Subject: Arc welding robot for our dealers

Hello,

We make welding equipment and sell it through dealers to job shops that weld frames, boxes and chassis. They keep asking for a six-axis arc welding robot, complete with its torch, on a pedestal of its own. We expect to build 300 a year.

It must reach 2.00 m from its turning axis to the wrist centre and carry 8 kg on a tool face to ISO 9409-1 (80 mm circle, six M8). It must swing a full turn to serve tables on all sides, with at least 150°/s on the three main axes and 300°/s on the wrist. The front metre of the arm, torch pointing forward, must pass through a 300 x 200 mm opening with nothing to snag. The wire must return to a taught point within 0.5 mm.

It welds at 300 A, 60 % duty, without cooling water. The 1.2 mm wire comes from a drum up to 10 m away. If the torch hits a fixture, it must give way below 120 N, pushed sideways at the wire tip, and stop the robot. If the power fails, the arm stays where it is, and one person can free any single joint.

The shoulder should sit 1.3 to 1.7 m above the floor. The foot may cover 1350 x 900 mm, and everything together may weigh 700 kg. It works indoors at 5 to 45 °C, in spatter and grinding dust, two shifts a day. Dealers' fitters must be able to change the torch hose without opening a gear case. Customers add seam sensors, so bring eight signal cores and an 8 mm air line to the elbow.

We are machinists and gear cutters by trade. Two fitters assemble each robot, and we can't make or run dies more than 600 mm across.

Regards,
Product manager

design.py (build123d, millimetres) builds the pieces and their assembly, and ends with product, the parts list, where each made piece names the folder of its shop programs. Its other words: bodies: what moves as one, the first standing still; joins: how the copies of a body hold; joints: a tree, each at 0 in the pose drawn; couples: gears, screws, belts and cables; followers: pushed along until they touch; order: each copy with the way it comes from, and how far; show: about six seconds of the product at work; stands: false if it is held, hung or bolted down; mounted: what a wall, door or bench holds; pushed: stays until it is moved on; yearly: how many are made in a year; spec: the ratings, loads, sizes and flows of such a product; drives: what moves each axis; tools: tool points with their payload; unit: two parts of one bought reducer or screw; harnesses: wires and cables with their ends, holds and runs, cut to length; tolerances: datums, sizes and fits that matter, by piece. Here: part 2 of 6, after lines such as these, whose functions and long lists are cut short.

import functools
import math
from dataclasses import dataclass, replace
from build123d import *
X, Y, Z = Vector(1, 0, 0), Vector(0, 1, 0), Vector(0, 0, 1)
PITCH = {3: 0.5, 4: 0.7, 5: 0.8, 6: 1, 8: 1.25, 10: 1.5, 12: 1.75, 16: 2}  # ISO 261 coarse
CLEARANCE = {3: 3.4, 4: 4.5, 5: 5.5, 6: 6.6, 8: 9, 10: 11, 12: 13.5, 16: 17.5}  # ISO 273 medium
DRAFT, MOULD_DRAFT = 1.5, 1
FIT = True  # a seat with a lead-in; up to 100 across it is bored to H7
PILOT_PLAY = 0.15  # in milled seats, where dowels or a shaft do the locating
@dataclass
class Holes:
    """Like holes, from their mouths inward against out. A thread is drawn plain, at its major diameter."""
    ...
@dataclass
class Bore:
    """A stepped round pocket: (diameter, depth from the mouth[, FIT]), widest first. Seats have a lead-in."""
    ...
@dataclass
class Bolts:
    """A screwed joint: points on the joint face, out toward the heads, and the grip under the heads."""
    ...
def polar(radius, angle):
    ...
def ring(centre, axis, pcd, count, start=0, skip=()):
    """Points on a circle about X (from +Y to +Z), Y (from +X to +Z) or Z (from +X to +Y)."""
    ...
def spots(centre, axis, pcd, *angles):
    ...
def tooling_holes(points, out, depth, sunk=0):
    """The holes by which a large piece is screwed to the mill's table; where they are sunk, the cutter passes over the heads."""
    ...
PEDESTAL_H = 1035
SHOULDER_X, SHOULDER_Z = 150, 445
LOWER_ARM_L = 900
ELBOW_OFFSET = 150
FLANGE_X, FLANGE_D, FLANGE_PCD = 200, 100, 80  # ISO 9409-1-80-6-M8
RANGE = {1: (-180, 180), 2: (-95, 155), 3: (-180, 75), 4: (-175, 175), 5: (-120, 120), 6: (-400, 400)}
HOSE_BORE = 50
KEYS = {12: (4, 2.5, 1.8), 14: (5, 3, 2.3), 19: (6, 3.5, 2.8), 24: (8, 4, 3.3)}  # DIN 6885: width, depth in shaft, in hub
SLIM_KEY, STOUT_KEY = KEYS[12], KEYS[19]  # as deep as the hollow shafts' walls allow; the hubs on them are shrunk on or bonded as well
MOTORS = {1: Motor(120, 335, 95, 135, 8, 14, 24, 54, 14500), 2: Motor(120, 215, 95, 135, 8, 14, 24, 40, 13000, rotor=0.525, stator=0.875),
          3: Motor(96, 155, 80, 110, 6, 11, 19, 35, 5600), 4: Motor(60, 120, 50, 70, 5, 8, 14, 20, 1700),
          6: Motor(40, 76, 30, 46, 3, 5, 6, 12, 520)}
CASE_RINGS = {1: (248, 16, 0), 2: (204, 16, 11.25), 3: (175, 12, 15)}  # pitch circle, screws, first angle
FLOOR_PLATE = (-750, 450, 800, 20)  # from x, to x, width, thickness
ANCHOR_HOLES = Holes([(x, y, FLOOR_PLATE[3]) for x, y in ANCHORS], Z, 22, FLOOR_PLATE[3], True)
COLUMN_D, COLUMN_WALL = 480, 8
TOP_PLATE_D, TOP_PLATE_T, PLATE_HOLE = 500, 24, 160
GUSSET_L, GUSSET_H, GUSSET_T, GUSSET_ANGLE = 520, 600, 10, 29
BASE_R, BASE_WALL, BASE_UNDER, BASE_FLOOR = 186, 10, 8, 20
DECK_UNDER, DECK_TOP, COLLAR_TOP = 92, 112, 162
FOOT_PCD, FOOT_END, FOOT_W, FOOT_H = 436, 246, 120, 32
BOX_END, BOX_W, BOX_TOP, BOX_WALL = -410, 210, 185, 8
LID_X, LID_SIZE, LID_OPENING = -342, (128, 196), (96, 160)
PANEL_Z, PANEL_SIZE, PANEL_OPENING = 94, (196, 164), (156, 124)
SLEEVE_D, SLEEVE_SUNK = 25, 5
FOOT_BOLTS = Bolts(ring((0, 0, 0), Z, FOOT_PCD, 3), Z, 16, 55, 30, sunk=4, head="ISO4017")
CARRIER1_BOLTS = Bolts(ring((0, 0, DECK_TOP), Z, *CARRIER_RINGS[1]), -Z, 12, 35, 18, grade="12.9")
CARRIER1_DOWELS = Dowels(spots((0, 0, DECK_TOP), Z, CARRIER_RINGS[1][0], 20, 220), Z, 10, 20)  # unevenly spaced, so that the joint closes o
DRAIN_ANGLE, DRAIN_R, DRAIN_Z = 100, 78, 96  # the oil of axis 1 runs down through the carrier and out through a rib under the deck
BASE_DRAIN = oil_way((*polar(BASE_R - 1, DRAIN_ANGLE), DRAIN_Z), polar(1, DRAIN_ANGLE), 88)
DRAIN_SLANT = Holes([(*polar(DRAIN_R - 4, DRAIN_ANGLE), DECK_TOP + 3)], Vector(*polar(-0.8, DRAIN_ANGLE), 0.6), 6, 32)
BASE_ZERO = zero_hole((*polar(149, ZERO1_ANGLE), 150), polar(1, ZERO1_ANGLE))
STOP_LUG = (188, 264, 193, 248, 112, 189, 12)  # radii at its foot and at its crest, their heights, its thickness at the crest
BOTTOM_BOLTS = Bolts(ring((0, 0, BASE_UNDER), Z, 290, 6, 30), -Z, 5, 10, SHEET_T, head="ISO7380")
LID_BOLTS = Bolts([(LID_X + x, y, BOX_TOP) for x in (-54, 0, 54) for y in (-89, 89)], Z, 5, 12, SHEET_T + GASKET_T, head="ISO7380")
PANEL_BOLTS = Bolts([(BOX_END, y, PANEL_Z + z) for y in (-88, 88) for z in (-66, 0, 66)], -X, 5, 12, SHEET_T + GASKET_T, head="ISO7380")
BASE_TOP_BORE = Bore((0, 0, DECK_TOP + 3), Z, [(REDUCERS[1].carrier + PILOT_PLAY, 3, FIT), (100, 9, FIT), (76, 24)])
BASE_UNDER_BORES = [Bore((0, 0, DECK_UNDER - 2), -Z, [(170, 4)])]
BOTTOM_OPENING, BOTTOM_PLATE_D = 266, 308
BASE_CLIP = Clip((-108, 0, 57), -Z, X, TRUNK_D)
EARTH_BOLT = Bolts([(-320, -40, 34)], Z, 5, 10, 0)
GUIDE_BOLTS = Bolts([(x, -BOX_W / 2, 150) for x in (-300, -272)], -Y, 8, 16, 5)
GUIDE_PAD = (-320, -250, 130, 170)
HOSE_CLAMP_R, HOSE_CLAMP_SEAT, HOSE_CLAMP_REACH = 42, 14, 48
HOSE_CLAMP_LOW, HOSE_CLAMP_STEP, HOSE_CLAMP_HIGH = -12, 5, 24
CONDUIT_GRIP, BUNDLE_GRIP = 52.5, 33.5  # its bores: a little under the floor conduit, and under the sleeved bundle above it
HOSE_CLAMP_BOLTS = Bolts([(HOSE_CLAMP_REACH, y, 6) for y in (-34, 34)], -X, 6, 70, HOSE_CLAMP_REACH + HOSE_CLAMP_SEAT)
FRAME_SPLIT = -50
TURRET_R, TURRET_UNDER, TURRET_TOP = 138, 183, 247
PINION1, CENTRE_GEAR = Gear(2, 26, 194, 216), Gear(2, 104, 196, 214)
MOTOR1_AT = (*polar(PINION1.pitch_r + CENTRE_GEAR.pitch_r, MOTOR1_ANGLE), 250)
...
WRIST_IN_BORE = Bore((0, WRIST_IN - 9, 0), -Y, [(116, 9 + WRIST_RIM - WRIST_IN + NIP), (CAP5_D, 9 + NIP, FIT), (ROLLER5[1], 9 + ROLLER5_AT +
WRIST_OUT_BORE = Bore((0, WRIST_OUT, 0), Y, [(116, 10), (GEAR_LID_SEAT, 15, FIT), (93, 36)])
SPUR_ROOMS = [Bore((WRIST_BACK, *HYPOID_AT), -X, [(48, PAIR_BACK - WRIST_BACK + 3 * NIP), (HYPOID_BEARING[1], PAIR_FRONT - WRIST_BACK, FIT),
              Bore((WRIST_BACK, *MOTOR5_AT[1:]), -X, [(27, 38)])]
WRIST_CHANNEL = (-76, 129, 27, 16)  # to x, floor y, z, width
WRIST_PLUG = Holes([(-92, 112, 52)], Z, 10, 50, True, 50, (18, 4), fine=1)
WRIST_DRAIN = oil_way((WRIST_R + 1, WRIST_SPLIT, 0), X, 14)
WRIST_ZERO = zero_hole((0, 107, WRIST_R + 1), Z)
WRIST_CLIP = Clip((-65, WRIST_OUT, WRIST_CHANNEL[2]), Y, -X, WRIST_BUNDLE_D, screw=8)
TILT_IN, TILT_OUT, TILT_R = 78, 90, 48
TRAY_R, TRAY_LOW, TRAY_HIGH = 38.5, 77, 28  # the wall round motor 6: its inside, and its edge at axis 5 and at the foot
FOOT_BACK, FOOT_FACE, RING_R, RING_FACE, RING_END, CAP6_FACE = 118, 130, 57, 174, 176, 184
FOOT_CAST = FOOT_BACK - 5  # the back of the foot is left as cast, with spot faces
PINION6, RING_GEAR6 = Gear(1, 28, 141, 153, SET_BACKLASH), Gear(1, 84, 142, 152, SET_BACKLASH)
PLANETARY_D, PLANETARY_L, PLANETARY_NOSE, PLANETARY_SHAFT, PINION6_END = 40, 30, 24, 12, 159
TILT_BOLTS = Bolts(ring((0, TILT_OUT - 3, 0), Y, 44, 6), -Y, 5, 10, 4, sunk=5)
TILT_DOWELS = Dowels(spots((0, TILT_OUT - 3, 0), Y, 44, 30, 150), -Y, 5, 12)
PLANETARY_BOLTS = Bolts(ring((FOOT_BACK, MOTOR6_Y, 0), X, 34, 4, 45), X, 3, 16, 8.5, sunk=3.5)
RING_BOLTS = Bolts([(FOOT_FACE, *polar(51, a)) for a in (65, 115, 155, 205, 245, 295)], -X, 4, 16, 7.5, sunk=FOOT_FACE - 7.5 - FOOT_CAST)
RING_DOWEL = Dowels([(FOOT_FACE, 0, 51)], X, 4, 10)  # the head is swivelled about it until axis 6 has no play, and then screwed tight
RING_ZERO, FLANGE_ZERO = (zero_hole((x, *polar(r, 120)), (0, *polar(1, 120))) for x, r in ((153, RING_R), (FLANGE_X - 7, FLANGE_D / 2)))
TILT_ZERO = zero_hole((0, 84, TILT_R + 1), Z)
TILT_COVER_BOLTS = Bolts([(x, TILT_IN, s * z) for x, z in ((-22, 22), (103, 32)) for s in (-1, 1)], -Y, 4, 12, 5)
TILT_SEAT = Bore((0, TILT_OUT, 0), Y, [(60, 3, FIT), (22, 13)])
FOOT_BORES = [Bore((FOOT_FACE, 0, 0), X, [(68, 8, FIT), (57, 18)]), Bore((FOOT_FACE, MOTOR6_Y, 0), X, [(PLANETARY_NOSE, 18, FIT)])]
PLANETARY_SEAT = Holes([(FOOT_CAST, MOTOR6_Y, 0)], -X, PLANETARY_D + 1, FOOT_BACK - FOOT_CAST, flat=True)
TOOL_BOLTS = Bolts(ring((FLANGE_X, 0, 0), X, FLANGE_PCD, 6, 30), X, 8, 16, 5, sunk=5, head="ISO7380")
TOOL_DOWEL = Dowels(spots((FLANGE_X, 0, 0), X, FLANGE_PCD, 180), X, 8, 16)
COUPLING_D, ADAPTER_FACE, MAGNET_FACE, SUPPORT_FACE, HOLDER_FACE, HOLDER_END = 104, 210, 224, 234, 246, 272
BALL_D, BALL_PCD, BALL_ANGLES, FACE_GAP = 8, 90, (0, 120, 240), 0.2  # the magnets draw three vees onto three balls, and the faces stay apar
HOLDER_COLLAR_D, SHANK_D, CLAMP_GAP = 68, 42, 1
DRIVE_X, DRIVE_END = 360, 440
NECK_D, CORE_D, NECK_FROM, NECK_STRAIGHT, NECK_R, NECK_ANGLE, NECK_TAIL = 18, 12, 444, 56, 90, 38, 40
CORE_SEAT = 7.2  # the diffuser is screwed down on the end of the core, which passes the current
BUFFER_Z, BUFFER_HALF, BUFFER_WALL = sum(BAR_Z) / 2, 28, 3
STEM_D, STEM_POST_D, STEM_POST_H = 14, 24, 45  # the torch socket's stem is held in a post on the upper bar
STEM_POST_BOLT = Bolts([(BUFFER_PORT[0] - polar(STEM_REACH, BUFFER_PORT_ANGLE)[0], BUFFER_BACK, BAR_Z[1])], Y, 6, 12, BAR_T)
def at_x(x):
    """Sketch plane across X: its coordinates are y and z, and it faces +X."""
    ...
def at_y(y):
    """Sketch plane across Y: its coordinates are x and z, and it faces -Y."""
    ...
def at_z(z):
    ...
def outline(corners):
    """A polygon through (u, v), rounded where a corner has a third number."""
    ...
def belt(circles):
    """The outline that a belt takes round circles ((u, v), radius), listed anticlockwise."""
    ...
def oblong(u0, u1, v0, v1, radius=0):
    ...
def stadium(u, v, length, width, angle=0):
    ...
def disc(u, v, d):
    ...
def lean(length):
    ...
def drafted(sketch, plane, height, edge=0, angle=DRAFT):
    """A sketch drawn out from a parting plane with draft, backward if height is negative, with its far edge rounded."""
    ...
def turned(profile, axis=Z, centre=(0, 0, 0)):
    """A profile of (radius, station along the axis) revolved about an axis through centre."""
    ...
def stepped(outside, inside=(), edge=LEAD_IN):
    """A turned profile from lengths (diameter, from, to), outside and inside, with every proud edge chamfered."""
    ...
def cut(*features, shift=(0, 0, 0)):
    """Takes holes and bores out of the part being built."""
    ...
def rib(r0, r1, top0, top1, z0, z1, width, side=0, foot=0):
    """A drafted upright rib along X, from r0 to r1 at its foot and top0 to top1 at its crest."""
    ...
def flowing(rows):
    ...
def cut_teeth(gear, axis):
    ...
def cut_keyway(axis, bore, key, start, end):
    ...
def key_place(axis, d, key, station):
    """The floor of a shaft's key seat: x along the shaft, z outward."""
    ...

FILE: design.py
def cut_key_seat(axis, d, key, station, length):
    extrude(key_place(axis, d, key, station) * stadium(0, 0, length, key[0]), key[1] + 1, mode=Mode.SUBTRACT)


# ---- Castings. Each body takes the stock that its machined faces carry in the foundry.

def base_casting(stock=0):
    half = BOX_W / 2
    with BuildPart() as body:
        add(turned([(0, BASE_UNDER), (BASE_R, BASE_UNDER), (BASE_R - 3, 126, 12), (149, 131, 4), (147, COLLAR_TOP, 2), (140, COLLAR_TOP, 2),
                    (138, DECK_TOP - 4, 5), (100, DECK_TOP - 4), (98, DECK_TOP + 3), (0, DECK_TOP + 3)]))
        with BuildPart() as box:
            add(drafted(oblong(BOX_END - 6, -150, -half, half, 14), at_z(BASE_UNDER), BOX_TOP + stock - BASE_UNDER))
            slope = [(BOX_END - 20, 0), (-140, 0), (-140, 124), (-195, 124, 20), (-284, BOX_TOP + 8), (BOX_END - 20, BOX_TOP + 8)]
            extrude(Plane.XZ * outline(slope), BOX_W, both=True, mode=Mode.INTERSECT)
            if not stock:
                split(bisect_by=at_x(BOX_END), keep=Keep.TOP)
        fillet(body.edges(Select.NEW), 8)
        add(drafted(oblong(-320, -252, -half - 7, -half + 20, 10), at_z(BASE_UNDER), 156, 3))  # pad for the hose guide
        fillet(body.edges(Select.NEW), 3)
        if not stock:
            extrude(at_y(-half) * oblong(*GUIDE_PAD), 10, mode=Mode.SUBTRACT)
        foot = oblong(150, FOOT_END, -FOOT_W / 2, FOOT_W / 2, 16)
        for angle in (0, 120, 240):
            crest = (150, 198, COLLAR_TOP - 2) if angle == 0 else (166, 184, 124)
            add(Rot(0, 0, angle) * drafted(foot, at_z(BASE_UNDER), FOOT_H - BASE_UNDER, 4))
            add(Rot(0, 0, angle) * drafted(oblong(170, FOOT_END, -FOOT_W / 2, FOOT_W / 2, 16), at_z(BASE_UNDER), -BASE_UNDER - stock))
            add([Rot(0, 0, angle) * rib(crest[0] - 4, FOOT_END - 8, *crest[:2], FOOT_H - 6, crest[2], 11, side) for side in (-47, 47)])
        add([Rot(0, 0, angle) * rib(143, 181, 144, 166, 116, 153, 22) for angle in range(36, 325, 24)])
        fillet(body.edges(Select.NEW), 3)
        add(Rot(0, 0, math.degrees(math.atan2(-PIN_AT[1], -PIN_AT[0]))) * rib(*STOP_LUG, foot=30))  # stop lug of axis 1
        fillet(body.edges(Select.NEW), 5)
        if stock:
            add(drafted(disc(0, 0, BOTTOM_PLATE_D + 4), at_z(BASE_UNDER), -stock))
    return body.part


def base_room():
    """The base's cored inside, with its three openings."""
    r, half = BASE_R - BASE_WALL, BOX_W / 2 - BOX_WALL
    with BuildPart() as room:
        add(turned([(0, BASE_FLOOR), (r, BASE_FLOOR, 6), (r - 3, 116, 8), (151, 118, 6), (148, DECK_UNDER, 6), (0, DECK_UNDER)]))
        with BuildPart() as box:
            add(drafted(oblong(BOX_END + 12, -120, -half, half, 8), at_z(BASE_FLOOR), BOX_TOP - 12 - BASE_FLOOR, 5))
            slope = [(BOX_END, 0), (-110, 0), (-110, 86), (-160, 86), (-175, 112), (-197, 112), (-290, BOX_TOP), (BOX_END, BOX_TOP)]
            extrude(Plane.XZ * outline(slope), BOX_W, both=True, mode=Mode.INTERSECT)
        extrude(at_z(-10) * disc(0, 0, BOTTOM_OPENING), BASE_FLOOR + 12)
        extrude(at_z(BOX_TOP - 30) * oblong(LID_X - LID_OPENING[0] / 2, LID_X + LID_OPENING[0] / 2, -LID_OPENING[1] / 2, LID_OPENING[1] / 2, 10), 40)
        extrude(at_x(BOX_END - 12) * oblong(-PANEL_OPENING[0] / 2, PANEL_OPENING[0] / 2, PANEL_Z - PANEL_OPENING[1] / 2, PANEL_Z + PANEL_OPENING[1] / 2, 10), 40)
        x, _, z = BASE_CLIP.foot
        add(drafted(oblong(x - 11, x + 11, -10, 36, 6), at_z(DECK_UNDER + 1), z - DECK_UNDER - 1), mode=Mode.SUBTRACT)
        x, y, z = EARTH_BOLT.points[0]
        add(drafted(disc(x, y, 18), at_z(BASE_FLOOR - 1), z - BASE_FLOOR + 1), mode=Mode.SUBTRACT)
        add(Rot(0, 0, DRAIN_ANGLE) * drafted(oblong(87, BASE_R, -12, 12, 6), at_z(122), DRAIN_Z - 11 - 122, 4), mode=Mode.SUBTRACT)
    return room.part


BASE_HOLES_ABOVE = [FOOT_BOLTS.clear.spot_faces, Holes(LID_BOLTS.points, Z, LID_BOLTS.size, 17, thread=15), EARTH_BOLT.tapped, CARRIER1_DOWELS.seats]
BASE_HOLES_BELOW = [FOOT_BOLTS.clear.reversed, Holes(FOOT_BOLTS.points[1:], -Z, SLEEVE_D, 10, flat=True), CARRIER1_BOLTS.clear, BOTTOM_BOLTS.tapped_through(12), BASE_CLIP.bolt.tapped]
BASE_SIDE_HOLES = [PANEL_BOLTS.tapped, GUIDE_BOLTS.tapped_through(13), BASE_DRAIN, DRAIN_SLANT, BASE_ZERO]
BASE_TOOLING = tooling_holes([p for start in (-7.5, 7.5) for p in ring((0, 0, 0), Z, 470, 3, start)], -Z, FOOT_H, 6)


def make_base():
    with BuildPart() as base:
        add(base_casting())
        add(base_room(), mode=Mode.SUBTRACT)
        cut(BASE_TOP_BORE, *BASE_UNDER_BORES, *BASE_HOLES_ABOVE, *BASE_HOLES_BELOW, *BASE_SIDE_HOLES, *BASE_TOOLING)
    return base.part


def shoulder_damper_seats():
    """Where the dampers of axis 2 stand on the frame's two lugs, facing the sides of the lower arm's rib."""
    seats = []
    for angle, side in ((RANGE[2][1] + OVERRUN, 1), (RANGE[2][0] - OVERRUN, -1)):
        seats.append(Pos(SHOULDER_X, 0, SHOULDER_Z) * Rot(0, angle, 0) * Plane((side * (ARM_RIB_W / 2 + DAMPER_H), -128, 136), x_dir=Z, z_dir=-X * side).location)
    return seats


def frame_section(z, x, y, r, front, far):
    """A smooth outline round the body's back and its two front corners; the front leans away from the parting."""
    nose, cheek = front - FRAME_CORNER, far - FRAME_CORNER
    rim = belt([((x, y), r), ((nose, FRAME_SPLIT), FRAME_CORNER), ((nose - 2 * lean(cheek - FRAME_SPLIT), cheek), FRAME_CORNER)]).wire()
    back = rim.param_at_point((x - r, y))
    return at_z(z) * Face(Wire([Edge.make_spline([rim @ ((back + k / 48) % 1) for k in range(48)], periodic=True, parameters=list(range(49)))]))


@functools.cache
def frame_body():
    """The lofted body, less the step for motor 1."""
    bay = outline([(-200, TURRET_TOP), (BAY_X, TURRET_TOP, 14), tuple(Vector(BAY_X, TURRET_TOP) + Vector(polar(130, 90 - BAY_SLOPE)))[:2], (-200, 400)])
    with BuildPart() as body:
        loft([frame_section(*row) for row in FRAME_ROWS])
        loft([Pos(lean(abs(y)), y, -lean(abs(y))) * (at_y(FRAME_SPLIT) * bay) for y in (-100, 0, 200)], ruled=True, mode=Mode.SUBTRACT)
        fillet([e for e in body.faces().sort_by(SortBy.AREA)[-1].edges() if e in body.edges(Select.NEW)], 8)
    return body.part


def frame_casting(stock=0):
    parting, (mx, my, mz) = at_y(FRAME_SPLIT), MOTOR1_AT
    shoulder = (SHOULDER_X, 0, SHOULDER_Z)
    with BuildPart() as body:
        add(frame_body())
        with BuildPart():  # seat of motor 1
            s, crest = MOTORS[1].side / 2 + 1, mz + 4
            corners = [(mx - s, my - s, 16), (mx + s, my - s, 16), (mx + s + lean(s), FRAME_SPLIT), (mx + s, my + s, 16), (mx - s, my + s, 16), (mx - s - lean(s), FRAME_SPLIT)]
            extrude(at_z(mz + stock) * outline(corners), -80)
            add(turned([(0, 173), (34, 173), (92, 231), (92, 260), (0, 260)], Z, (mx, FRAME_SPLIT, 0)), mode=Mode.INTERSECT)
            roof = [(-200, 170), (200, 170), (200, crest - lean(200 - FRAME_SPLIT)), (FRAME_SPLIT, crest), (-200, crest - lean(200 + FRAME_SPLIT))]
            extrude(Plane.YZ * outline(roof), 200, both=True, mode=Mode.INTERSECT)
        split(bisect_by=at_z(TURRET_UNDER - stock), keep=Keep.TOP)
        add(turned([(0, SHOULDER_FACE), (SHOULDER_R - lean(FRAME_SPLIT - SHOULDER_FACE), SHOULDER_FACE), (SHOULDER_R, FRAME_SPLIT),
                    (SHOULDER_R - 1, -16, 24), (84, MOTOR2_AT[1] - 3), (83 - stock / 3, MOTOR2_AT[1] + stock), (0, MOTOR2_AT[1] + stock)], Y, shoulder))
        fillet(body.edges(Select.NEW), 12)
        add(drafted(stadium(77, MAST_Z, 50, 26), at_y(0), -NECK_BACK - stock))  # pad of the harness mast
        add([drafted(oblong(FILL2_X - 15, FILL2_X + 15, 548, 581, 5), parting, height, 3) for height in (5, -37)])  # boss of the filler plug
        for seat in shoulder_damper_seats():
            corners = [((seat * Pos(along, 0, lean(78) - back)).position, radius) for along, back, radius in DAMPER_LUG]
            add(drafted(outline([(p.X, p.Z, radius) for p, radius in corners]), parting, FRAME_SPLIT - LUG_FACE, 5))
        boss = (Vector(LUG_CLIP.foot) + LUG_CLIP.eye) / 2
        add(drafted(stadium(boss.X, boss.Z, 52, 34, -30), at_y(SHOULDER_FACE + 8), SHOULDER_FACE + 8 - boss.Y, angle=6))
        fillet(body.edges(Select.NEW), 8)
    return body.part


def frame_room():
    """The niche round the harness, and the cored hollow of the body, which opens into it."""
    side = [(WELL_R, TURRET_TOP), (WELL_R, 338, 60), (14, 400)]
    with BuildPart() as room:
        add(turned([(0, TURRET_TOP), *side, (0, 400)]))
        split(bisect_by=Plane.YZ, keep=Keep.TOP)
        extrude(room.faces().sort_by(Axis.X)[0], 10 - BAY_X)
        loft([at_z(z) * belt([(circle[:2], circle[2]) for circle in circles]) for z, *circles in FRAME_ROOM])
        add(drafted(stadium(*NOSE_ROOM[2]), at_x(NOSE_ROOM[0]), NOSE_ROOM[1] - NOSE_ROOM[0], 8))
    return room.part


def neck_slot():
    x, y, z, length, width, slant = NECK_SLOT
    return at_x(x) * stadium(y, z, length, width, slant)


def damper_holes(seats):
    return [Holes([(seat * Pos(0, 0, 1)).position], Plane(seat).z_dir, 6, 18, thread=15) for seat in seats]


TURRET_TOOLING = [*tooling_holes(spots((0, 0, TURRET_UNDER), Z, CASE_RINGS[1][0], 78.75, 123.75, 146.25), -Z, TURRET_TOP - TURRET_UNDER),
                  Holes(spots((0, 0, TURRET_TOP + 36), Z, CASE_RINGS[1][0], 78.75), Z, 12, 38)]


def make_frame():
    with BuildPart() as frame:
        add(frame_casting())
        add(frame_room(), mode=Mode.SUBTRACT)
        cut(TURRET_BORE, MOTOR1_BORE, SHOULDER_BORE, MOTOR2_BORE, PIN_POCKET)
        cut(CASE1_BOLTS.tapped, MOTOR1_BOLTS.tapped, CASE2_BOLTS.tapped, MOTOR2_BOLTS.tapped, MAST_BOLTS.tapped, LUG_CLIP.bolt.tapped)
        cut(PIN_BOLT.clear, PIN_BOLT.tapped, *damper_holes(shoulder_damper_seats()), *FRAME_PLUGS, *TURRET_TOOLING)
        cut(CASE1_DOWEL.seats, CASE2_DOWEL.seats, TURRET_LEVEL, *SHOULDER_PORTS, *FRAME_ZEROS)
        extrude(neck_slot(), 28, mode=Mode.SUBTRACT)
    return frame.part


def elbow_damper_seats():
    """Where the dampers of axis 3 stand on the lower arm's upper rib, facing the elbow's stop sleeve."""
    seats = []
    for angle, side in ((RANGE[3][1] + OVERRUN, 1), (RANGE[3][0] - OVERRUN, -1)):
        seats.append(Pos(0, 0, LOWER_ARM_L) * Rot(0, 90 - STOP_ANGLE + angle, 0) * Plane((side * (STOP_D / 2 + DAMPER_H), -133, STOP_R), x_dir=Z, z_dir=-X * side).location)
    return seats


def arm_pad_seat():
    """The middle of the pad on the lower arm's front."""
    taper = math.degrees(math.asin((ARM_FOOT_R - ARM_HEAD_R) / LOWER_ARM_L))
    return Rot(0, -taper, 0) * Pos(ARM_FOOT_R - lean(ARM_SPLIT - PAD_Y), PAD_Y, PAD_Z) * Rot(0, 0, -DRAFT) * Plane.YZ.location


PAD_BOLT = Bolts([arm_pad_seat().position], Plane(arm_pad_seat()).z_dir, 6, 12, PAD_SIZE[2], head="ISO7380")


def arm_beam(wall=0):
    """The lower arm's tapering, bevelled beam on the outer side of the parting; with a wall, the room in it."""
    with BuildPart() as beam:
        extrude(belt([((0, 0), ARM_FOOT_R - wall), ((0, LOWER_ARM_L), ARM_HEAD_R - wall)]), ARM_SPLIT - ARM_BEVEL - wall / 4, taper=DRAFT)
        extrude(beam.faces().sort_by(Axis.Z)[-1], ARM_BEVEL - ARM_OUT - 0.9 * wall, taper=ARM_BEVEL_ANGLE)
        fillet([e for e in beam.edges() if e.bounding_box().size.Z < 0.1 and e.center().Z > 1], 4)
    return at_y(ARM_SPLIT).location * beam.part


def lower_arm_casting(stock=0):
    parting = at_y(ARM_SPLIT)
    with BuildPart() as body:
        add(arm_beam())
        add(drafted(belt([((0, 0), ARM_FOOT_R), ((0, LOWER_ARM_L), ARM_HEAD_R)]), parting, ARM_SPLIT - ARM_IN, 6))
        for z, r, face in ARM_FLANGES:
            add(drafted(disc(0, z, 2 * r), parting, ARM_SPLIT - face - stock))
        with BuildPart():  # ribs that lead the flanges into the beam
            add(drafted(oblong(-ARM_RIB_W / 2 - lean(30), ARM_RIB_W / 2 + lean(30), 60, 340, 20), parting, -52))
            right, left = [[(seat * Pos(r, 0, lean(25))).position for r in (-30, 16)] for seat in elbow_damper_seats()]
            add(drafted(outline([*[(p.X, p.Z) for p in right], (24, 660, 14), (-24, 660, 14), *[(p.X, p.Z) for p in left[::-1]]]), parting, -42))
            crest = [(-170, 50), (-107, 50), (-107, 150, 60), (ARM_IN - 2, 325), (ARM_IN - 2, 670), (-117, 775, 40), (-117, 900), (-170, 900)]
            extrude(Plane.YZ * outline(crest), 120, both=True, mode=Mode.INTERSECT)
        fillet(body.edges().filter_by(lambda e: abs(e.center().Y - ARM_IN) < 0.01 and abs(e.center().X) < 45 and 125 < e.center().Z < 340), 6)
        if not stock:
            split(bisect_by=at_z(ARM_GATE_Z), keep=Keep.BOTTOM)
    return body.part


def lower_arm_room():
    """The hollow of the beam, and the slot round the foot through which the harness enters at any angle of axis 2."""
    with BuildPart() as room:
        add(arm_beam(ARM_WALL))
        extrude(Plane.YZ * outline([(ARM_SPLIT, -125), (ARM_SPLIT, SLOT_END, 12), (ARM_SPLIT - SLOT_W, SLOT_END, 12), (ARM_SPLIT - SLOT_W, -125)]), 125, both=True)
    return room.part


ARM_HOLES_OUTSIDE = [ARM_EARTH_BOLT.tapped_through(12), FOOT_LID_BOLTS.tapped_through(9), HEAD_LID_BOLTS.tapped_through(9), BAR_BOLTS.tapped_through(9),
                     BLANKING_BOLTS.tapped_through(9), INNER_CLIP_ACCESS, *[clip.bolt.tapped_through(9) for clip in (HEAD_CLIP, *USER_CLIPS)]]
ARM_SIDE_HOLES = [INNER_CLIP.bolt.tapped, PAD_BOLT.tapped_through(8), *damper_holes(elbow_damper_seats()), *ARM_ZEROS]
ARM_TOOLING = [hole for y, z in ((CARRIER2_Y, 0), (CARRIER3_Y, LOWER_ARM_L)) for hole in tooling_holes([(x, y, z) for x in (-18, 18)], Y, 23, 6)]


def make_lower_arm():
    x, z, width, length = ARM_WINDOW
    with BuildPart() as arm:
        add(lower_arm_casting())
        add(lower_arm_room(), mode=Mode.SUBTRACT)
        extrude(at_y(ARM_OUT) * stadium(x, z, length, width, 90), -10, mode=Mode.SUBTRACT)
        cut(*ARM_SEATS, *ARM_WELLS, CARRIER2_BOLTS.clear, CARRIER3_BOLTS.clear, CARRIER2_DOWELS.seats, CARRIER3_DOWELS.seats)
        cut(*ARM_HOLES_OUTSIDE, *ARM_SIDE_HOLES, *ARM_TOOLING)
    return arm.part


def elbow_housing_casting(stock=0):
    stop = STOP_SEAT.at
    with BuildPart() as body:
        with BuildPart() as case:
            extrude(at_x(CASE_FLOOR) * belt(CASE_OUTLINE), CASE_FACE + stock - CASE_FLOOR)
            loft([at_x(CASE_BACK - 1) * belt(CASE_BACK_OUTLINE), at_x(CASE_FLOOR) * belt(CASE_OUTLINE)], ruled=True)
            back = [(CASE_BACK + lean(130), -130), (140, -130), (140, 190), (CASE_BACK + lean(150), 190), (CASE_BACK, 0, 300)]
            extrude(Plane.XY * outline(back), 130, both=True, mode=Mode.INTERSECT)
            fillet([e for e in case.edges() if e.bounding_box().max.X < 50 and e.bounding_box().size.Y > 0.1], 3)
        add(turned([(0, BARREL_FACE - stock), (BARREL_R - lean(stock - BARREL_FACE), BARREL_FACE - stock), (BARREL_R, 0), (BARREL_R - 1, 24, 20),
                    (62, MOTOR3_AT[1] - 3), (61 - stock / 3, MOTOR3_AT[1] + stock), (0, MOTOR3_AT[1] + stock)], Y, (0, 0, -ELBOW_OFFSET)))
        fillet(body.edges(Select.NEW), 8)
        add(drafted(belt([((30, -140), 70), ((stop[0], stop[2]), 22)]), Plane.XZ, stock - BARREL_FACE))
        add(drafted(stadium(-78, -ELBOW_OFFSET, 44, 22), at_y(10), 10 - MOTOR3_AT[1] - stock))
    return body.part


def elbow_oil_room():
    """The cored oil room behind reducer 3."""
    return turned([(0, -60), (76, -60), (74, 12, 16), (0, 12)], Y, (0, 0, -ELBOW_OFFSET))


BARREL_TOOLING = tooling_holes(ring((0, MOTOR3_AT[1], -ELBOW_OFFSET), Y, 175, 2, 120), Y, 114)
CASE_TOOLING = tooling_holes([(CASE_FACE, *polar(98.5, 90)), (CASE_FACE, 80, -66)], X, CASE_FACE - CASE_BACK)

def make_elbow_housing():
    with BuildPart() as housing:
        add(elbow_housing_casting())
        add(elbow_oil_room(), mode=Mode.SUBTRACT)
        cut(BARREL_BORE, STOP_SEAT, MOTOR3_BORE, *GEAR_ROOMS, MOTOR4_BORE, CABLE_PORT, CABLE_GATE, NOSE_DOWELS.seats, CASE3_DOWEL.seats, CUP_STEM_HOLES[0])
        cut(CASE3_BOLTS.tapped, MOTOR3_BOLTS.tapped, MOTOR4_BOLTS.tapped, NOSE_BOLTS.tapped, STOP_BOLT.tapped, BARREL_CLIP.bolt.tapped)
        cut(*ELBOW_PLUGS, *ELBOW_DRAINS, BARREL_ZERO, GUIDE_SCREW, *BARREL_TOOLING, *CASE_TOOLING)
    return housing.part


NOSE_SPLIT = CASE_FACE + 2
NOSE_GATE_Z = 1 - CASE_OUTLINE[0][1]  # a flat where the gate is milled off


def elbow_nose_casting(stock=0):
    parting = at_x(NOSE_SPLIT)
    with BuildPart() as body:
        add(drafted(belt(CASE_OUTLINE), parting, NOSE_FLANGE - NOSE_SPLIT, 2))
        add(drafted(belt(CASE_OUTLINE), parting, CASE_FACE - NOSE_SPLIT - stock))
        add(turned([(0, NOSE_SPLIT), (NOSE_R[0] + 3, NOSE_SPLIT), (NOSE_R[0] + 3, NOSE_FLANGE - 1), (NOSE_R[0] - 4, NOSE_FLANGE + 14, 30), (NOSE_R[1] + 1, NOSE_END - 6, 8),
                    (NOSE_R[1] - 3 - stock * 2 / 3, NOSE_END + stock), (0, NOSE_END + stock)], X))
        add(drafted(oblong(-19, 19, -NOSE_PAD - 2, NOSE_PAD + 2, 9), parting, NOSE_END - NOSE_SPLIT - 5, 5))  # pads above and below
        fillet(body.edges(Select.NEW), 3)
        add(drafted(oblong(-NOSE_PAD - 2, 0, -24, 24, 9), parting, 66, 5))
        fillet(body.edges(Select.NEW), 3)
        add([drafted(oblong(-NOSE_R[0] - 1, -60, z - 7, z + 7, 6), parting, NOSE_END - NOSE_SPLIT - 9, 2.5) for z in (-16, 16)])  # ribs from the side pad to the rim
        add(drafted(disc(*CUP_AT, CUP_D + 12), parting, CUP_L + CUP_WALL, 3))
        if not stock:
            for way in (1, -1):
                extrude(at_z(way * (NOSE_PAD - 4)) * oblong(NOSE_FLANGE + 6, NOSE_END, -30, 30), way * 10, mode=Mode.SUBTRACT)
            extrude(at_z(NOSE_NOTCH[2]) * oblong(*NOSE_NOTCH[:2], -30, 30), 20, mode=Mode.SUBTRACT)
            split(bisect_by=at_z(NOSE_GATE_Z), keep=Keep.TOP)
    return body.part


def make_elbow_nose():
    with BuildPart() as nose:
        add(elbow_nose_casting())
        cut(*NOSE_BACK_BORES, NOSE_FRONT_BORE, NOSE_BOLTS.clear, NOSE_DOWEL_HOLES, NOSE_EQUIPMENT, APRON_BOLTS.tapped, CUP_STEM_HOLES[1], *NOSE_SIDE_HOLES)
    return nose.part


def forearm_casting(stock=0):
    x, face, length, height = HATCH[:4]
    with BuildPart() as body:
        add(flowing(FOREARM_ROWS))
        if not stock:
            split(bisect_by=at_x(COLLAR_X), keep=Keep.TOP)
        for way in (1, -1):  # the scoop that lays the torch hose bare
            high = [(c[0] - lean(80), c[1] + lean(80), *c[2:]) for c in FOREARM_SCOOP]
            loft([outline(FOREARM_SCOOP), at_z(way * 80) * outline(high)], ruled=True, mode=Mode.SUBTRACT)
        flange = oblong(FOREARM_END - 16, FOREARM_END + 5, *JOINT_Y, 4)
        add([drafted(flange, Plane.XY, way * JOINT_H / 2, 2) for way in (1, -1)])
        rim = body.edges().filter_by(GeomType.BSPLINE).filter_by_position(Axis.X, COLLAR_END - 10, 790).filter_by(lambda e: abs(e.center().Z) > 35 and e.center().Y < JOINT_Y[0])
        fillet(rim, 3)
        extrude(at_y(face + stock) * stadium(x, 0, length, height), 36 + stock)
        fillet(body.edges(Select.NEW), 2.5)
        add(drafted(stadium(585, 96, 56, 26), at_z(40), 18, 2))
        fillet(body.edges(Select.NEW), 2)
        if not stock:
            split(bisect_by=at_x(FOREARM_END), keep=Keep.BOTTOM)
    return body.part


def forearm_room():
    """The collar's bore and the hollow of the beam."""
    x, y, z = FOREARM_CLIP.foot
    with BuildPart() as room:
        add(flowing(FOREARM_ROOM))
        add(turned([(0, 228), (46, 228), (46, 262), (56, 275, 10), (56, COLLAR_END - 14, 10), (26, COLLAR_END - 14), (26, COLLAR_END + 3), (0, COLLAR_END + 3)], X))
        extrude(at_y(y) * stadium(x, z - 8, 36, 18, 90), 36, mode=Mode.SUBTRACT)
    return room.part


FOREARM_JOINT_HOLES = [Holes([(FOREARM_END, y, z) for _, y, z in WRIST_BOLTS.points], X, CLEARANCE[6], 16, True),
                       Holes([(FOREARM_END, y, z) for _, y, z in WRIST_DOWELS], X, 6, 9, reamed=True)]
HATCH_HOLES = HATCH_BOLTS.tapped_through(20)
FOREARM_SPOT_X = FOREARM_END + MOTOR_PLATE_T - WRIST_BOLTS.grip


def make_forearm():
    x, face, _, _, length, height = HATCH
    with BuildPart() as forearm:
        add(forearm_casting())
        add(forearm_room(), mode=Mode.SUBTRACT)
        extrude(at_y(face) * stadium(x, 0, length, height), 22, mode=Mode.SUBTRACT)
        for way in (1, -1):  # seats of the wrist's screws
            extrude(at_z(way * 54) * oblong(FOREARM_SPOT_X - 8, FOREARM_SPOT_X, 50, 160), way * 20, mode=Mode.SUBTRACT)
        cut(COLLAR_BORE, GUIDE_JOURNAL, SHAFT4_BOLTS.tapped, SHAFT4_DOWEL.seats, COLLAR_ZERO, HATCH_HOLES, FOREARM_CLIP.bolt.tapped, FOREARM_EQUIPMENT, *FOREARM_JOINT_HOLES)
    return forearm.part


def wrist_housing_casting(stock=0):
    parting, back = at_y(WRIST_SPLIT), WRIST_BACK - 5
    block = outline([(back, -51), (-52, -51, 8), (-52, 51, 8), (back, 51)])
    flange = outline([(back, -JOINT_H / 2 - 1), (WRIST_BACK + WRIST_FLANGE_T, -JOINT_H / 2 - 1, 4), (WRIST_BACK + WRIST_FLANGE_T, JOINT_H / 2 + 1, 4), (back, JOINT_H / 2 + 1)])
    with BuildPart() as body:
        head = belt([((0, 0), WRIST_R), ((-60, 0), 50)])
        for plan, more in [(head, 0)] + [(disc(0, 0, 2 * WRIST_R - 1), stock)] * bool(stock):
            add([drafted(plan, parting, WRIST_SPLIT - WRIST_RIM + more), drafted(plan, parting, WRIST_SPLIT - WRIST_FACE - more)])
        add([drafted(block, parting, WRIST_SPLIT - TILT_OUT - 3), drafted(block, parting, WRIST_SPLIT - WRIST_OUT - stock)])
        add([drafted(flange, parting, WRIST_SPLIT - JOINT_Y[0]), drafted(flange, parting, WRIST_SPLIT - WRIST_OUT - stock)])
        add(drafted(outline([(back, -46), (-98, -46, 8), (-98, 46, 8), (back, 46)]), parting, WRIST_SPLIT - JOINT_Y[0] - 4))
        add(drafted(outline([(back, -22), (-74, -22, 14), (-74, 22, 14), (back, 22)]), parting, 40))
        fillet(body.edges(Select.NEW), 3)
        if not stock:
            split(bisect_by=at_x(WRIST_BACK), keep=Keep.TOP)
    return body.part


WRIST_JOINT_HOLES = [WRIST_BOLTS.tapped_through(WRIST_FLANGE_T), Holes(WRIST_DOWELS, -X, 6, 9, reamed=True), RETAINER_BOLTS.tapped]
SIDE_COVER_HOLES = [Bolts(points, Y, 4, 12, 6) for points in (SIDE_COVER_BOLTS.points[:2], SIDE_COVER_BOLTS.points[2:])]


def make_wrist_housing():
    end, floor, z, width = WRIST_CHANNEL
    with BuildPart() as housing:
        add(wrist_housing_casting())
        extrude(at_y(floor) * stadium(end - 35, z, 70, width), -25, mode=Mode.SUBTRACT)
        cut(WRIST_IN_BORE, WRIST_OUT_BORE, *SPUR_ROOMS, *WRIST_JOINT_HOLES, CAP5_BOLTS.tapped, GEAR_LID_BOLTS.tapped, SIDE_COVER_HOLES[0].tapped)
        cut(WRIST_PLUG, WRIST_DRAIN, OIL_PASSAGE, WRIST_ZERO, WRIST_CLIP.bolt.tapped)
    return housing.part


TILT_SPLIT = TILT_IN + 4


def tray_plan(r, end):
    """Round about axis 5, and widening toward the foot."""
    return outline([(-r, -r, r - 1), (end, -r - 2), (end, r + 2), (-r, r, r - 1)])


def tilt_housing_casting(stock=0):
    parting, half = at_y(TILT_SPLIT), RING_R + lean(TILT_SPLIT)
    plan = tray_plan(TILT_R, FOOT_BACK + 4)
    with BuildPart() as body:
        add([drafted(plan, parting, TILT_SPLIT - TRAY_HIGH), drafted(plan, parting, TILT_SPLIT - TILT_OUT - stock)])
        add(drafted(tray_plan(TRAY_R + lean(TILT_IN), FOOT_FACE), Plane.XZ, -TILT_IN), mode=Mode.SUBTRACT)
        extrude(outline([(-60, TRAY_LOW), (-34, TRAY_LOW, 30), (70, TRAY_HIGH, 60), (FOOT_FACE, TRAY_HIGH), (FOOT_FACE, 0), (-60, 0)]), 70, both=True, mode=Mode.SUBTRACT)
        with BuildPart():
            with BuildSketch(at_x(FOOT_CAST)):
                Circle(RING_R)
                add(outline([(0, -RING_R), (TILT_SPLIT, -half), (TILT_OUT + stock, 8 + stock - half), (TILT_OUT + stock, half - 8 - stock), (TILT_SPLIT, half), (0, RING_R)]))
            extrude(amount=FOOT_FACE - FOOT_BACK + 10)
            wedge = [(FOOT_BACK - 1.5, -60), (FOOT_FACE + 1.5, -60), (FOOT_FACE + 4.5, TILT_SPLIT), (FOOT_FACE + 4, 100), (FOOT_BACK - 4, 100), (FOOT_BACK - 4.5, TILT_SPLIT)]
            extrude(outline(wedge), 70, both=True, mode=Mode.INTERSECT)
        if not stock:
            split(bisect_by=at_x(FOOT_FACE), keep=Keep.BOTTOM)
    return body.part


TILT_FRONT_HOLES = [PLANETARY_BOLTS.clear, RING_DOWEL.seats]
TILT_DOWEL_HOLES = TILT_DOWELS.mates_through(TILT_OUT - TILT_IN - 3)
TILT_INNER_HOLES = [TILT_BOLTS.clear, TILT_COVER_BOLTS.tapped_through(TILT_OUT - TILT_IN)]


def make_tilt_housing():
    with BuildPart() as housing:
        add(tilt_housing_casting())
        cut(TILT_SEAT, TILT_DOWEL_HOLES, *FOOT_BORES, PLANETARY_SEAT, *TILT_INNER_HOLES, *TILT_FRONT_HOLES, RING_BOLTS.clear, TILT_ZERO)
    return housing.part


# ---- Pedestal

def make_floor_plate():
    x0, x1, width, thick = FLOOR_PLATE
    with BuildPart() as plate:
        extrude(oblong(x0, x1, -width / 2, width / 2, 40), thick)
        Hole(PLATE_HOLE / 2)
        cut(ANCHOR_HOLES)
    return plate.part


COLUMN_L = PEDESTAL_H - TOP_PLATE_T - FLOOR_PLATE[3]


def make_column():
    with BuildPart() as column:
        extrude(disc(0, 0, COLUMN_D), COLUMN_L)
        Hole(COLUMN_D / 2 - COLUMN_WALL)
    return column.part


def make_gusset():
    with BuildPart() as gusset:
        extrude(outline([(20, 0), (GUSSET_L, 0), (GUSSET_L, 20), (20, GUSSET_H), (0, GUSSET_H), (0, 20)]), GUSSET_T)
    return gusset.part


TOP_PLATE_HOLES = [Holes(FOOT_BOLTS.points[1:], Z, SLEEVE_D, SLEEVE_SUNK, flat=True), FOOT_BOLTS.tapped_through(TOP_PLATE_T)]


def make_top_plate():
    with BuildPart() as plate:
        extrude(disc(0, 0, TOP_PLATE_D), -TOP_PLATE_T)
        Hole(PLATE_HOLE / 2)
        cut(*TOP_PLATE_HOLES)
    return plate.part


# ---- Turned pieces: profiles of (radius, station), with the fits in their sizes

GUIDE_SLEEVE = stepped([(SLEEVE_D - 0.1, -SLEEVE_SUNK, 9)], [(17, -SLEEVE_SUNK, 9)])
TUBE_D, TUBE_TOP, TUBE_GROOVE = 79.97, 242, (76, 124, 127.4)
CABLE_TUBE = stepped([(99.97, DECK_TOP - 6, DECK_TOP - 0.2), (TUBE_D, DECK_TOP - 0.2, TUBE_TOP)], [(72, DECK_TOP - 6, TUBE_TOP)], 1)
CABLE_TUBE[5:5] = [(TUBE_D / 2, TUBE_GROOVE[1]), *[(TUBE_GROOVE[0] / 2, z) for z in TUBE_GROOVE[1:]], (TUBE_D / 2, TUBE_GROOVE[2])]  # groove of its O-ring
PIN_CONE_R = (PIN_POCKET.d / 2 - 0.2) / polar(1, PIN_TILT)[0]  # at full tilt the pin's two cones lie on opposite walls of its pocket, and its screw only keeps it in
PIN_CONES = [(round(PIN_CONE_R - abs(z) * math.tan(math.radians(PIN_TILT)), 1), z) for z in (-12, -4.5, 4.5, PIN_TAIL)]
STOP_PIN = [(PIN_D / 2 - 1.5, -PIN_L), (PIN_D / 2, 1.5 - PIN_L), (PIN_D / 2, -22), *PIN_CONES, (0, PIN_TAIL), (0, -PIN_L)]
STOP_PIN_HOLE = Holes([(PIN_CONE_R, 0, 0)], X, CLEARANCE[6], 2 * PIN_CONE_R, True)
CUP_STEM = (8, PITCH[8], CUP_L + CUP_WALL - 3, CUP_L + CUP_WALL + 10)
ECCENTRIC_CUP = stepped([(CUP_D - 0.02, 0, CUP_L), (CUP_STEM[0], CUP_L, CUP_STEM[3])], edge=0.7)
CUP_SEAT, CUP_SLOT = Bore((-CUP_THROW, 0, 0), -Z, [(28, 8, FIT), (23, 9)]), (1.5, 2)  # slot: width, depth
STOP_SLEEVE = stepped([(STOP_D - 0.1, 0, STOP_SUNK + STOP_L)], [(10.5, 0, STOP_BOLT.grip), (17, STOP_BOLT.grip, STOP_SUNK + STOP_L)])
SPACER = stepped([(18, 0, SPACER_H)], [(CLEARANCE[8], 0, SPACER_H)])
STEM_POST = stepped([(STEM_POST_D, 0, STEM_POST_H)])
STEM_POST_HOLES = [Holes([(STEM_POST_D / 2, 0, BUFFER_HALF)], X, STEM_D, STEM_POST_D, True), replace(STEM_POST_BOLT.tapped, points=[(0, 0, 0)], out=-Z),
                   Holes([(0, 0, STEM_POST_H)], Z, 6, 12, True, 12)]
CLAMP_HALF = [(HOSE_CLAMP_R - 2, HOSE_CLAMP_LOW), (HOSE_CLAMP_R, HOSE_CLAMP_LOW + 2), (HOSE_CLAMP_R, HOSE_CLAMP_HIGH - 2), (HOSE_CLAMP_R - 2, HOSE_CLAMP_HIGH),
              (BUNDLE_GRIP / 2, HOSE_CLAMP_HIGH, 10), (BUNDLE_GRIP / 2, HOSE_CLAMP_STEP + 1), (BUNDLE_GRIP / 2 + 1, HOSE_CLAMP_STEP),
              (CONDUIT_GRIP / 2, HOSE_CLAMP_STEP), (CONDUIT_GRIP / 2, HOSE_CLAMP_LOW + 1), (CONDUIT_GRIP / 2 + 1, HOSE_CLAMP_LOW)]
CLAMP_HALF_HOLES = Holes([(HOSE_CLAMP_SEAT, y, z) for _, y, z in HOSE_CLAMP_BOLTS.points], X, CLEARANCE[6], HOSE_CLAMP_SEAT, True)
CLAMP_POST = stepped([(13, 0, HOSE_CLAMP_REACH - HOSE_CLAMP_SEAT)], [(CLEARANCE[6], 0, HOSE_CLAMP_REACH - HOSE_CLAMP_SEAT)])
PINION1_BLANK = stepped([(2 * PINION1.tip_r, PINION1.start, PINION1.end), (42, PINION1.end, 243)], [(24.03, PINION1.start, 243)])
MOTOR_PINION_BORE = MOTORS[4].shaft + 0.03
MOTOR_PINION_BLANK = stepped([(22, 4, 23), (11.4, 23, MOTOR_PINION.start), (2 * MOTOR_PINION.tip_r, MOTOR_PINION.start, MOTOR_PINION.end)], [(MOTOR_PINION_BORE, 4, 20.5), (0, 20.5, MOTOR_PINION.end)], 0.3)
PINION_SET_SCREW = Holes([(11, 0, 12)], X, 4, 5, True, 5)
COUNTERSHAFT_SEATS = JOURNAL_D, WHEEL_SEAT_D, FLOATING_D = 12.01, 14.02, 11.99
COUNTERSHAFT = stepped([(JOURNAL_D, 64, 72), (WHEEL_SEAT_D, 72, WHEEL4.end), (17.5, WHEEL4.end, COUNTER_PINION.start), (2 * COUNTER_PINION.tip_r, COUNTER_PINION.start, COUNTER_PINION.end),
                        (16, COUNTER_PINION.end, CASE_FACE), (FLOATING_D, CASE_FACE, 130)], edge=0.3)
WHEEL4_BLANK = stepped([(26, 73, WHEEL4.start), (2 * WHEEL4.tip_r, WHEEL4.start, WHEEL4.end)], [(14, 73, WHEEL4.end)], 0.3)
RING_GEAR4_BLANK = stepped([(2 * RING_GEAR4.tip_r, RING_GEAR4.start, RING_GEAR4.end), (111, RING_GEAR4.end, 124)], [(100.03, RING_GEAR4.start, 124)], 0.3)
WHEEL5_BLANK = stepped([(2 * WHEEL5.tip_r, WHEEL5.start, WHEEL5.end), (21, WHEEL5.end, PAIR_BACK - 1)], [(12, WHEEL5.start, PAIR_BACK - 1)], 0.3)
PINION6_BLANK = stepped([(2 * PINION6.tip_r, PINION6.start, PINION6.end), (20, PINION6.end, PINION6_END)], [(PLANETARY_SHAFT + 0.03, PINION6.start, PINION6_END)], 0.3)
RING_GEAR6_BLANK = stepped([(2 * RING_GEAR6.tip_r, RING_GEAR6.start, RING_GEAR6.end), (70, RING_GEAR6.end, 161)], [(60.03, RING_GEAR6.start, 161)], 0.3)
# Lock rings of the wrist axes: axis, thread, pitch, thread on the shaft from and to, ring's diameter, from and to
LOCKS = {4: (X, 98, 1.5, 87, 99, 114, 90, 102), 5: (Y, 38, 1, 131.5, 138, 52, 130, 137), 6: (X, 58, 1, 132, 140.5, 72, 134, 142)}
HOLLOW_SHAFT = stepped([(95, 58, 87), (98, 87, 99), (95.6, 99, 103), (100, 103, 208), (110, 208, 230), (131, 230, COLLAR_X), (99.98, COLLAR_X, 244)], [(84, 58, 244)], 0.8)
TILT_SHAFT = stepped([(59.98, 87, ROLLER5_AT), (ROLLER5[0], ROLLER5_AT, 111.6), (WHEEL_BORE + WHEEL_SHRINK, 111.6, 129.6), (36.4, 129.6, 131.5), (38, 131.5, 138), (30, 138, WRIST_OUT)], [(20, 87, WRIST_OUT)], 0.6)
TOOL_FLANGE = stepped([(55, 120, 132), (58, 132, 140.5), (56.4, 140.5, 143), (60, 143, RING_FACE), (70, RING_FACE, 186), (FLANGE_D - 0.02, 186, FLANGE_X)], [(HOSE_BORE, 120, FLANGE_X)], 0.6)
GROUND = {4: (95, 100, 110), 5: (30, WHEEL_BORE + WHEEL_SHRINK, ROLLER5[0], 59.98), 6: (55, 60, 70)}  # their bearing seats and seal lands
# Parallel keys: axis, shaft, key, middle, length
SHAFT_KEYS = {4: (X, 100, STOUT_KEY, 113.5, 18), 5: (Y, WHEEL_BORE, STOUT_KEY, 120.4, 16), 6: (X, 60, SLIM_KEY, 152, 14), "hypoid": (X, 12, SLIM_KEY, -88, 14), "counter": (X, 14, KEYS[14], 80.5, 12)}
BEARING_CAP5 = stepped([(CAP5_D - PILOT_PLAY, CAP5_FACE, WRIST_IN)], [(70, CAP5_FACE, ROLLER5_AT), (ROLLER5[1] + 1, ROLLER5_AT, WRIST_IN)])
BEARING_CAP6 = stepped([(89.97, RING_FACE, RING_END), (2 * RING_R, RING_END, CAP6_FACE)], [(80, RING_FACE, RING_END), (85, RING_END, CAP6_FACE)])
GEAR_LID = stepped([(GEAR_LID_SEAT - PILOT_PLAY, 136, WRIST_FACE), (2 * WRIST_R - 1, WRIST_FACE, WRIST_OUT)], [(86, 136, WRIST_FACE), (40, WRIST_FACE, 147), (32, 147, WRIST_OUT)])
ADAPTER = stepped([(COUPLING_D + 2, 196, ADAPTER_FACE)], [(FLANGE_D + 0.03, 196, FLANGE_X), (HOSE_BORE, FLANGE_X, ADAPTER_FACE)])
MAGNET_PLATE = stepped([(COUPLING_D, ADAPTER_FACE, MAGNET_FACE)], [(HOSE_BORE, ADAPTER_FACE, MAGNET_FACE)], 1)
SUPPORT_FLANGE = stepped([(98, MAGNET_FACE + FACE_GAP, SUPPORT_FACE)], [(HOSE_BORE, MAGNET_FACE + FACE_GAP, SUPPORT_FACE)])
TORCH_HOLDER = stepped([(98.14, SUPPORT_FACE, HOLDER_FACE), (HOLDER_COLLAR_D, HOLDER_FACE, HOLDER_END)], [(SHANK_D, SUPPORT_FACE, HOLDER_END)])
CLAMP_FROM, CLAMP_SEAT_W = 255, 14
HOLDER_CAP = stepped([(HOLDER_COLLAR_D, CLAMP_FROM + 0.5, HOLDER_END)], [(SHANK_D, CLAMP_FROM + 0.5, HOLDER_END)])
SHIELD_RING = [(COUPLING_D / 2, 236), (COUPLING_D / 2, 250), (COUPLING_D / 2 - 3, 253), (36, 253), (36, HOLDER_FACE), (49, HOLDER_FACE), (49, 236.5), (49.5, 236)]
NECK_SPIGOT = stepped([(15.97, 424, DRIVE_END), (26, DRIVE_END, 445), (22, 445, 454)], [(8, 424, NECK_FROM), (CORE_D + 0.1, NECK_FROM, 454)])
NUT_THREAD = (30, 1.5, 429, 440)
HAND_NUT = [(20, 429), (21, 430), (21, 450), (13, 461), (9.25, 461), (9.25, 454.5), (11.25, 454.5), (11.25, 445), (15.5, 445), (15.5, 440), (15, 440), (15, 429.5), (15.5, 429)]
NUT_SPANNER_HOLES = [Holes([(447, *polar(21, a))], Vector(0, *polar(1, a)), 4, 3) for a in range(45, 360, 90)]
# The torch's head, along the wire from the end of the neck's tail; threads are diameter, pitch, from, to
DIFFUSER = [(7.6, -8), (8, -7.6), (8, 3.4), (7.4, 4), (7, 4), (7, 23.6), (6.6, 24), (3.4, 24), (3, 23.6), (3, 14), (2.5, 14), (2.5, 11.9), (4, 11), (4, CORE_SEAT),
            (6, CORE_SEAT), (6, -7.6), (6.4, -8)]
GAS_HOLES = [Holes([(*polar(7, a), 9)], Vector(polar(1, a)), 2, 4, True) for a in range(0, 360, 90)]
DIFFUSER_THREAD, INSULATOR_THREADS, NOZZLE_THREAD = (16, 1, -7, 4), [(16, 1, -6, 4), (22, 1, -9, 4)], (22, 1, -8, 5)
TIP_THREAD = (6, 1, 16, 22)
DIFFUSER_FLATS, TIP_FLATS = (12, 16, 24), (7, 38, 52)  # for a spanner: across, from, to
CONTACT_TIP = [(2.4, 16), (3, 16.6), (3, 22), (2.3, 22), (2.3, 24), (4, 24), (4, 46), (2.2, 52), (0.7, 52), (0.7, 39.3), (1.25, 39), (1.25, 16)]
INSULATOR = stepped([(25, -18, -12), (22, -12, 4)], [(NECK_D + 0.2, -18, -12), (16.4, -12, -6), (16, -6, 4)], 0.3)
NOZZLE = [(12.5, -12), (12.5, 42), (10.5, 56), (8.5, 56), (10.5, 42), (10.5, 6), (11, 6), (11, -8), (11.2, -8), (11.2, -12)]


def make_guide_sleeve():
    return turned(GUIDE_SLEEVE)


def make_cable_tube():
    return turned(CABLE_TUBE)


def make_stop_pin():
    with BuildPart() as pin:
        add(turned(STOP_PIN))
        cut(STOP_PIN_HOLE)
    return pin.part

def make_eccentric_cup():
    with BuildPart() as cup:
        add(turned(ECCENTRIC_CUP))
        cut(CUP_SEAT)
        extrude(at_z(CUP_STEM[3]) * centred(0, 0, (CUP_D, CUP_SLOT[0]), 0), -CUP_SLOT[1], mode=Mode.SUBTRACT)
    return cup.part


def make_stop_sleeve():
    return turned(STOP_SLEEVE)


def make_spacer():
    return turned(SPACER)


def make_stem_post():
    return drilled_disc(STEM_POST, Z, STEM_POST_HOLES)


def make_clamp_half():
    """Two of these close on the hose pack. The upper mouth is rounded, and the loop swings in it."""
    with BuildPart() as half:
        add(turned(CLAMP_HALF))
        split(bisect_by=Plane.YZ, keep=Keep.TOP)
        for x, y, z in CLAMP_HALF_HOLES.points:
            extrude(at_x(x) * centred(y, z, (CLAMP_SEAT_W, 50), 0), HOSE_CLAMP_R, mode=Mode.SUBTRACT)
        cut(CLAMP_HALF_HOLES)
    return half.part


def make_clamp_post():
    return turned(CLAMP_POST)


def keyed_gear(blank, gear, axis, bore, key):
    stations = [station for _, station in blank]
    with BuildPart() as wheel:
        add(turned(blank, axis))
        cut_keyway(axis, bore, key, min(stations), max(stations))
        cut_teeth(gear, axis)
    return wheel.part


KEYED_GEARS = {"pinion_1": (PINION1_BLANK, PINION1, Z, 24, KEYS[24]), "wheel_4": (WHEEL4_BLANK, WHEEL4, X, 14, KEYS[14]),
               "ring_gear_4": (RING_GEAR4_BLANK, RING_GEAR4, X, 100, STOUT_KEY), "wheel_5": (WHEEL5_BLANK, WHEEL5, X, 12, KEYS[12]),
               "pinion_6": (PINION6_BLANK, PINION6, X, PLANETARY_SHAFT, KEYS[PLANETARY_SHAFT]), "ring_gear_6": (RING_GEAR6_BLANK, RING_GEAR6, X, 60, SLIM_KEY)}


def make_pinion_1():
    return keyed_gear(*KEYED_GEARS["pinion_1"])


def make_wheel_4():
    return keyed_gear(*KEYED_GEARS["wheel_4"])


def make_ring_gear_4():
    return keyed_gear(*KEYED_GEARS["ring_gear_4"])


def make_wheel_5():
    return keyed_gear(*KEYED_GEARS["wheel_5"])


def make_pinion_6():
    return keyed_gear(*KEYED_GEARS["pinion_6"])


def make_ring_gear_6():
    return keyed_gear(*KEYED_GEARS["ring_gear_6"])


def make_motor_pinion():
    with BuildPart() as pinion:
        add(turned(MOTOR_PINION_BLANK))
        cut(PINION_SET_SCREW)
        cut_teeth(MOTOR_PINION, Z)
    return pinion.part


def make_countershaft():
    with BuildPart() as shaft:
        add(turned(COUNTERSHAFT, X))
        cut_key_seat(*SHAFT_KEYS["counter"])
        cut_teeth(COUNTER_PINION, X)
    return shaft.part


HOLLOW_SHAFT_HOLES = [SHAFT4_BOLTS.clear.reversed, SHAFT4_DOWEL.mates_through(SHAFT4_BOLTS.grip)]


def make_hollow_shaft():
    with BuildPart() as shaft:
        add(turned(HOLLOW_SHAFT, X))
        cut_key_seat(*SHAFT_KEYS[4])
        cut(*HOLLOW_SHAFT_HOLES)
    return shaft.part


TILT_SHAFT_HOLES = [TILT_BOLTS.tapped, TILT_DOWELS.seats]


def make_tilt_shaft():
    with BuildPart() as shaft:
        add(turned(TILT_SHAFT, Y))
        cut_key_seat(*SHAFT_KEYS[5])
        cut(*TILT_SHAFT_HOLES)
    return shaft.part


FLANGE_HOLES = [TOOL_BOLTS.tapped_through(14), TOOL_DOWEL.seats]


def make_tool_flange():
    with BuildPart() as flange:
        add(turned(TOOL_FLANGE, X))
        cut_key_seat(*SHAFT_KEYS[6])
        cut(*FLANGE_HOLES, FLANGE_ZERO)
    return flange.part


def jack_screw_holes(n):
    """Two set screws bear on the gear and so lock the ring on its thread."""
    axis, thread, _, _, _, d, start, end = LOCKS[n]
    out, face = (axis, end) if n == 5 else (-axis, start)
    return Holes(ring(axis * face, axis, (d + thread) / 2, 2, 20), out, 3, end - start, True, end - start)
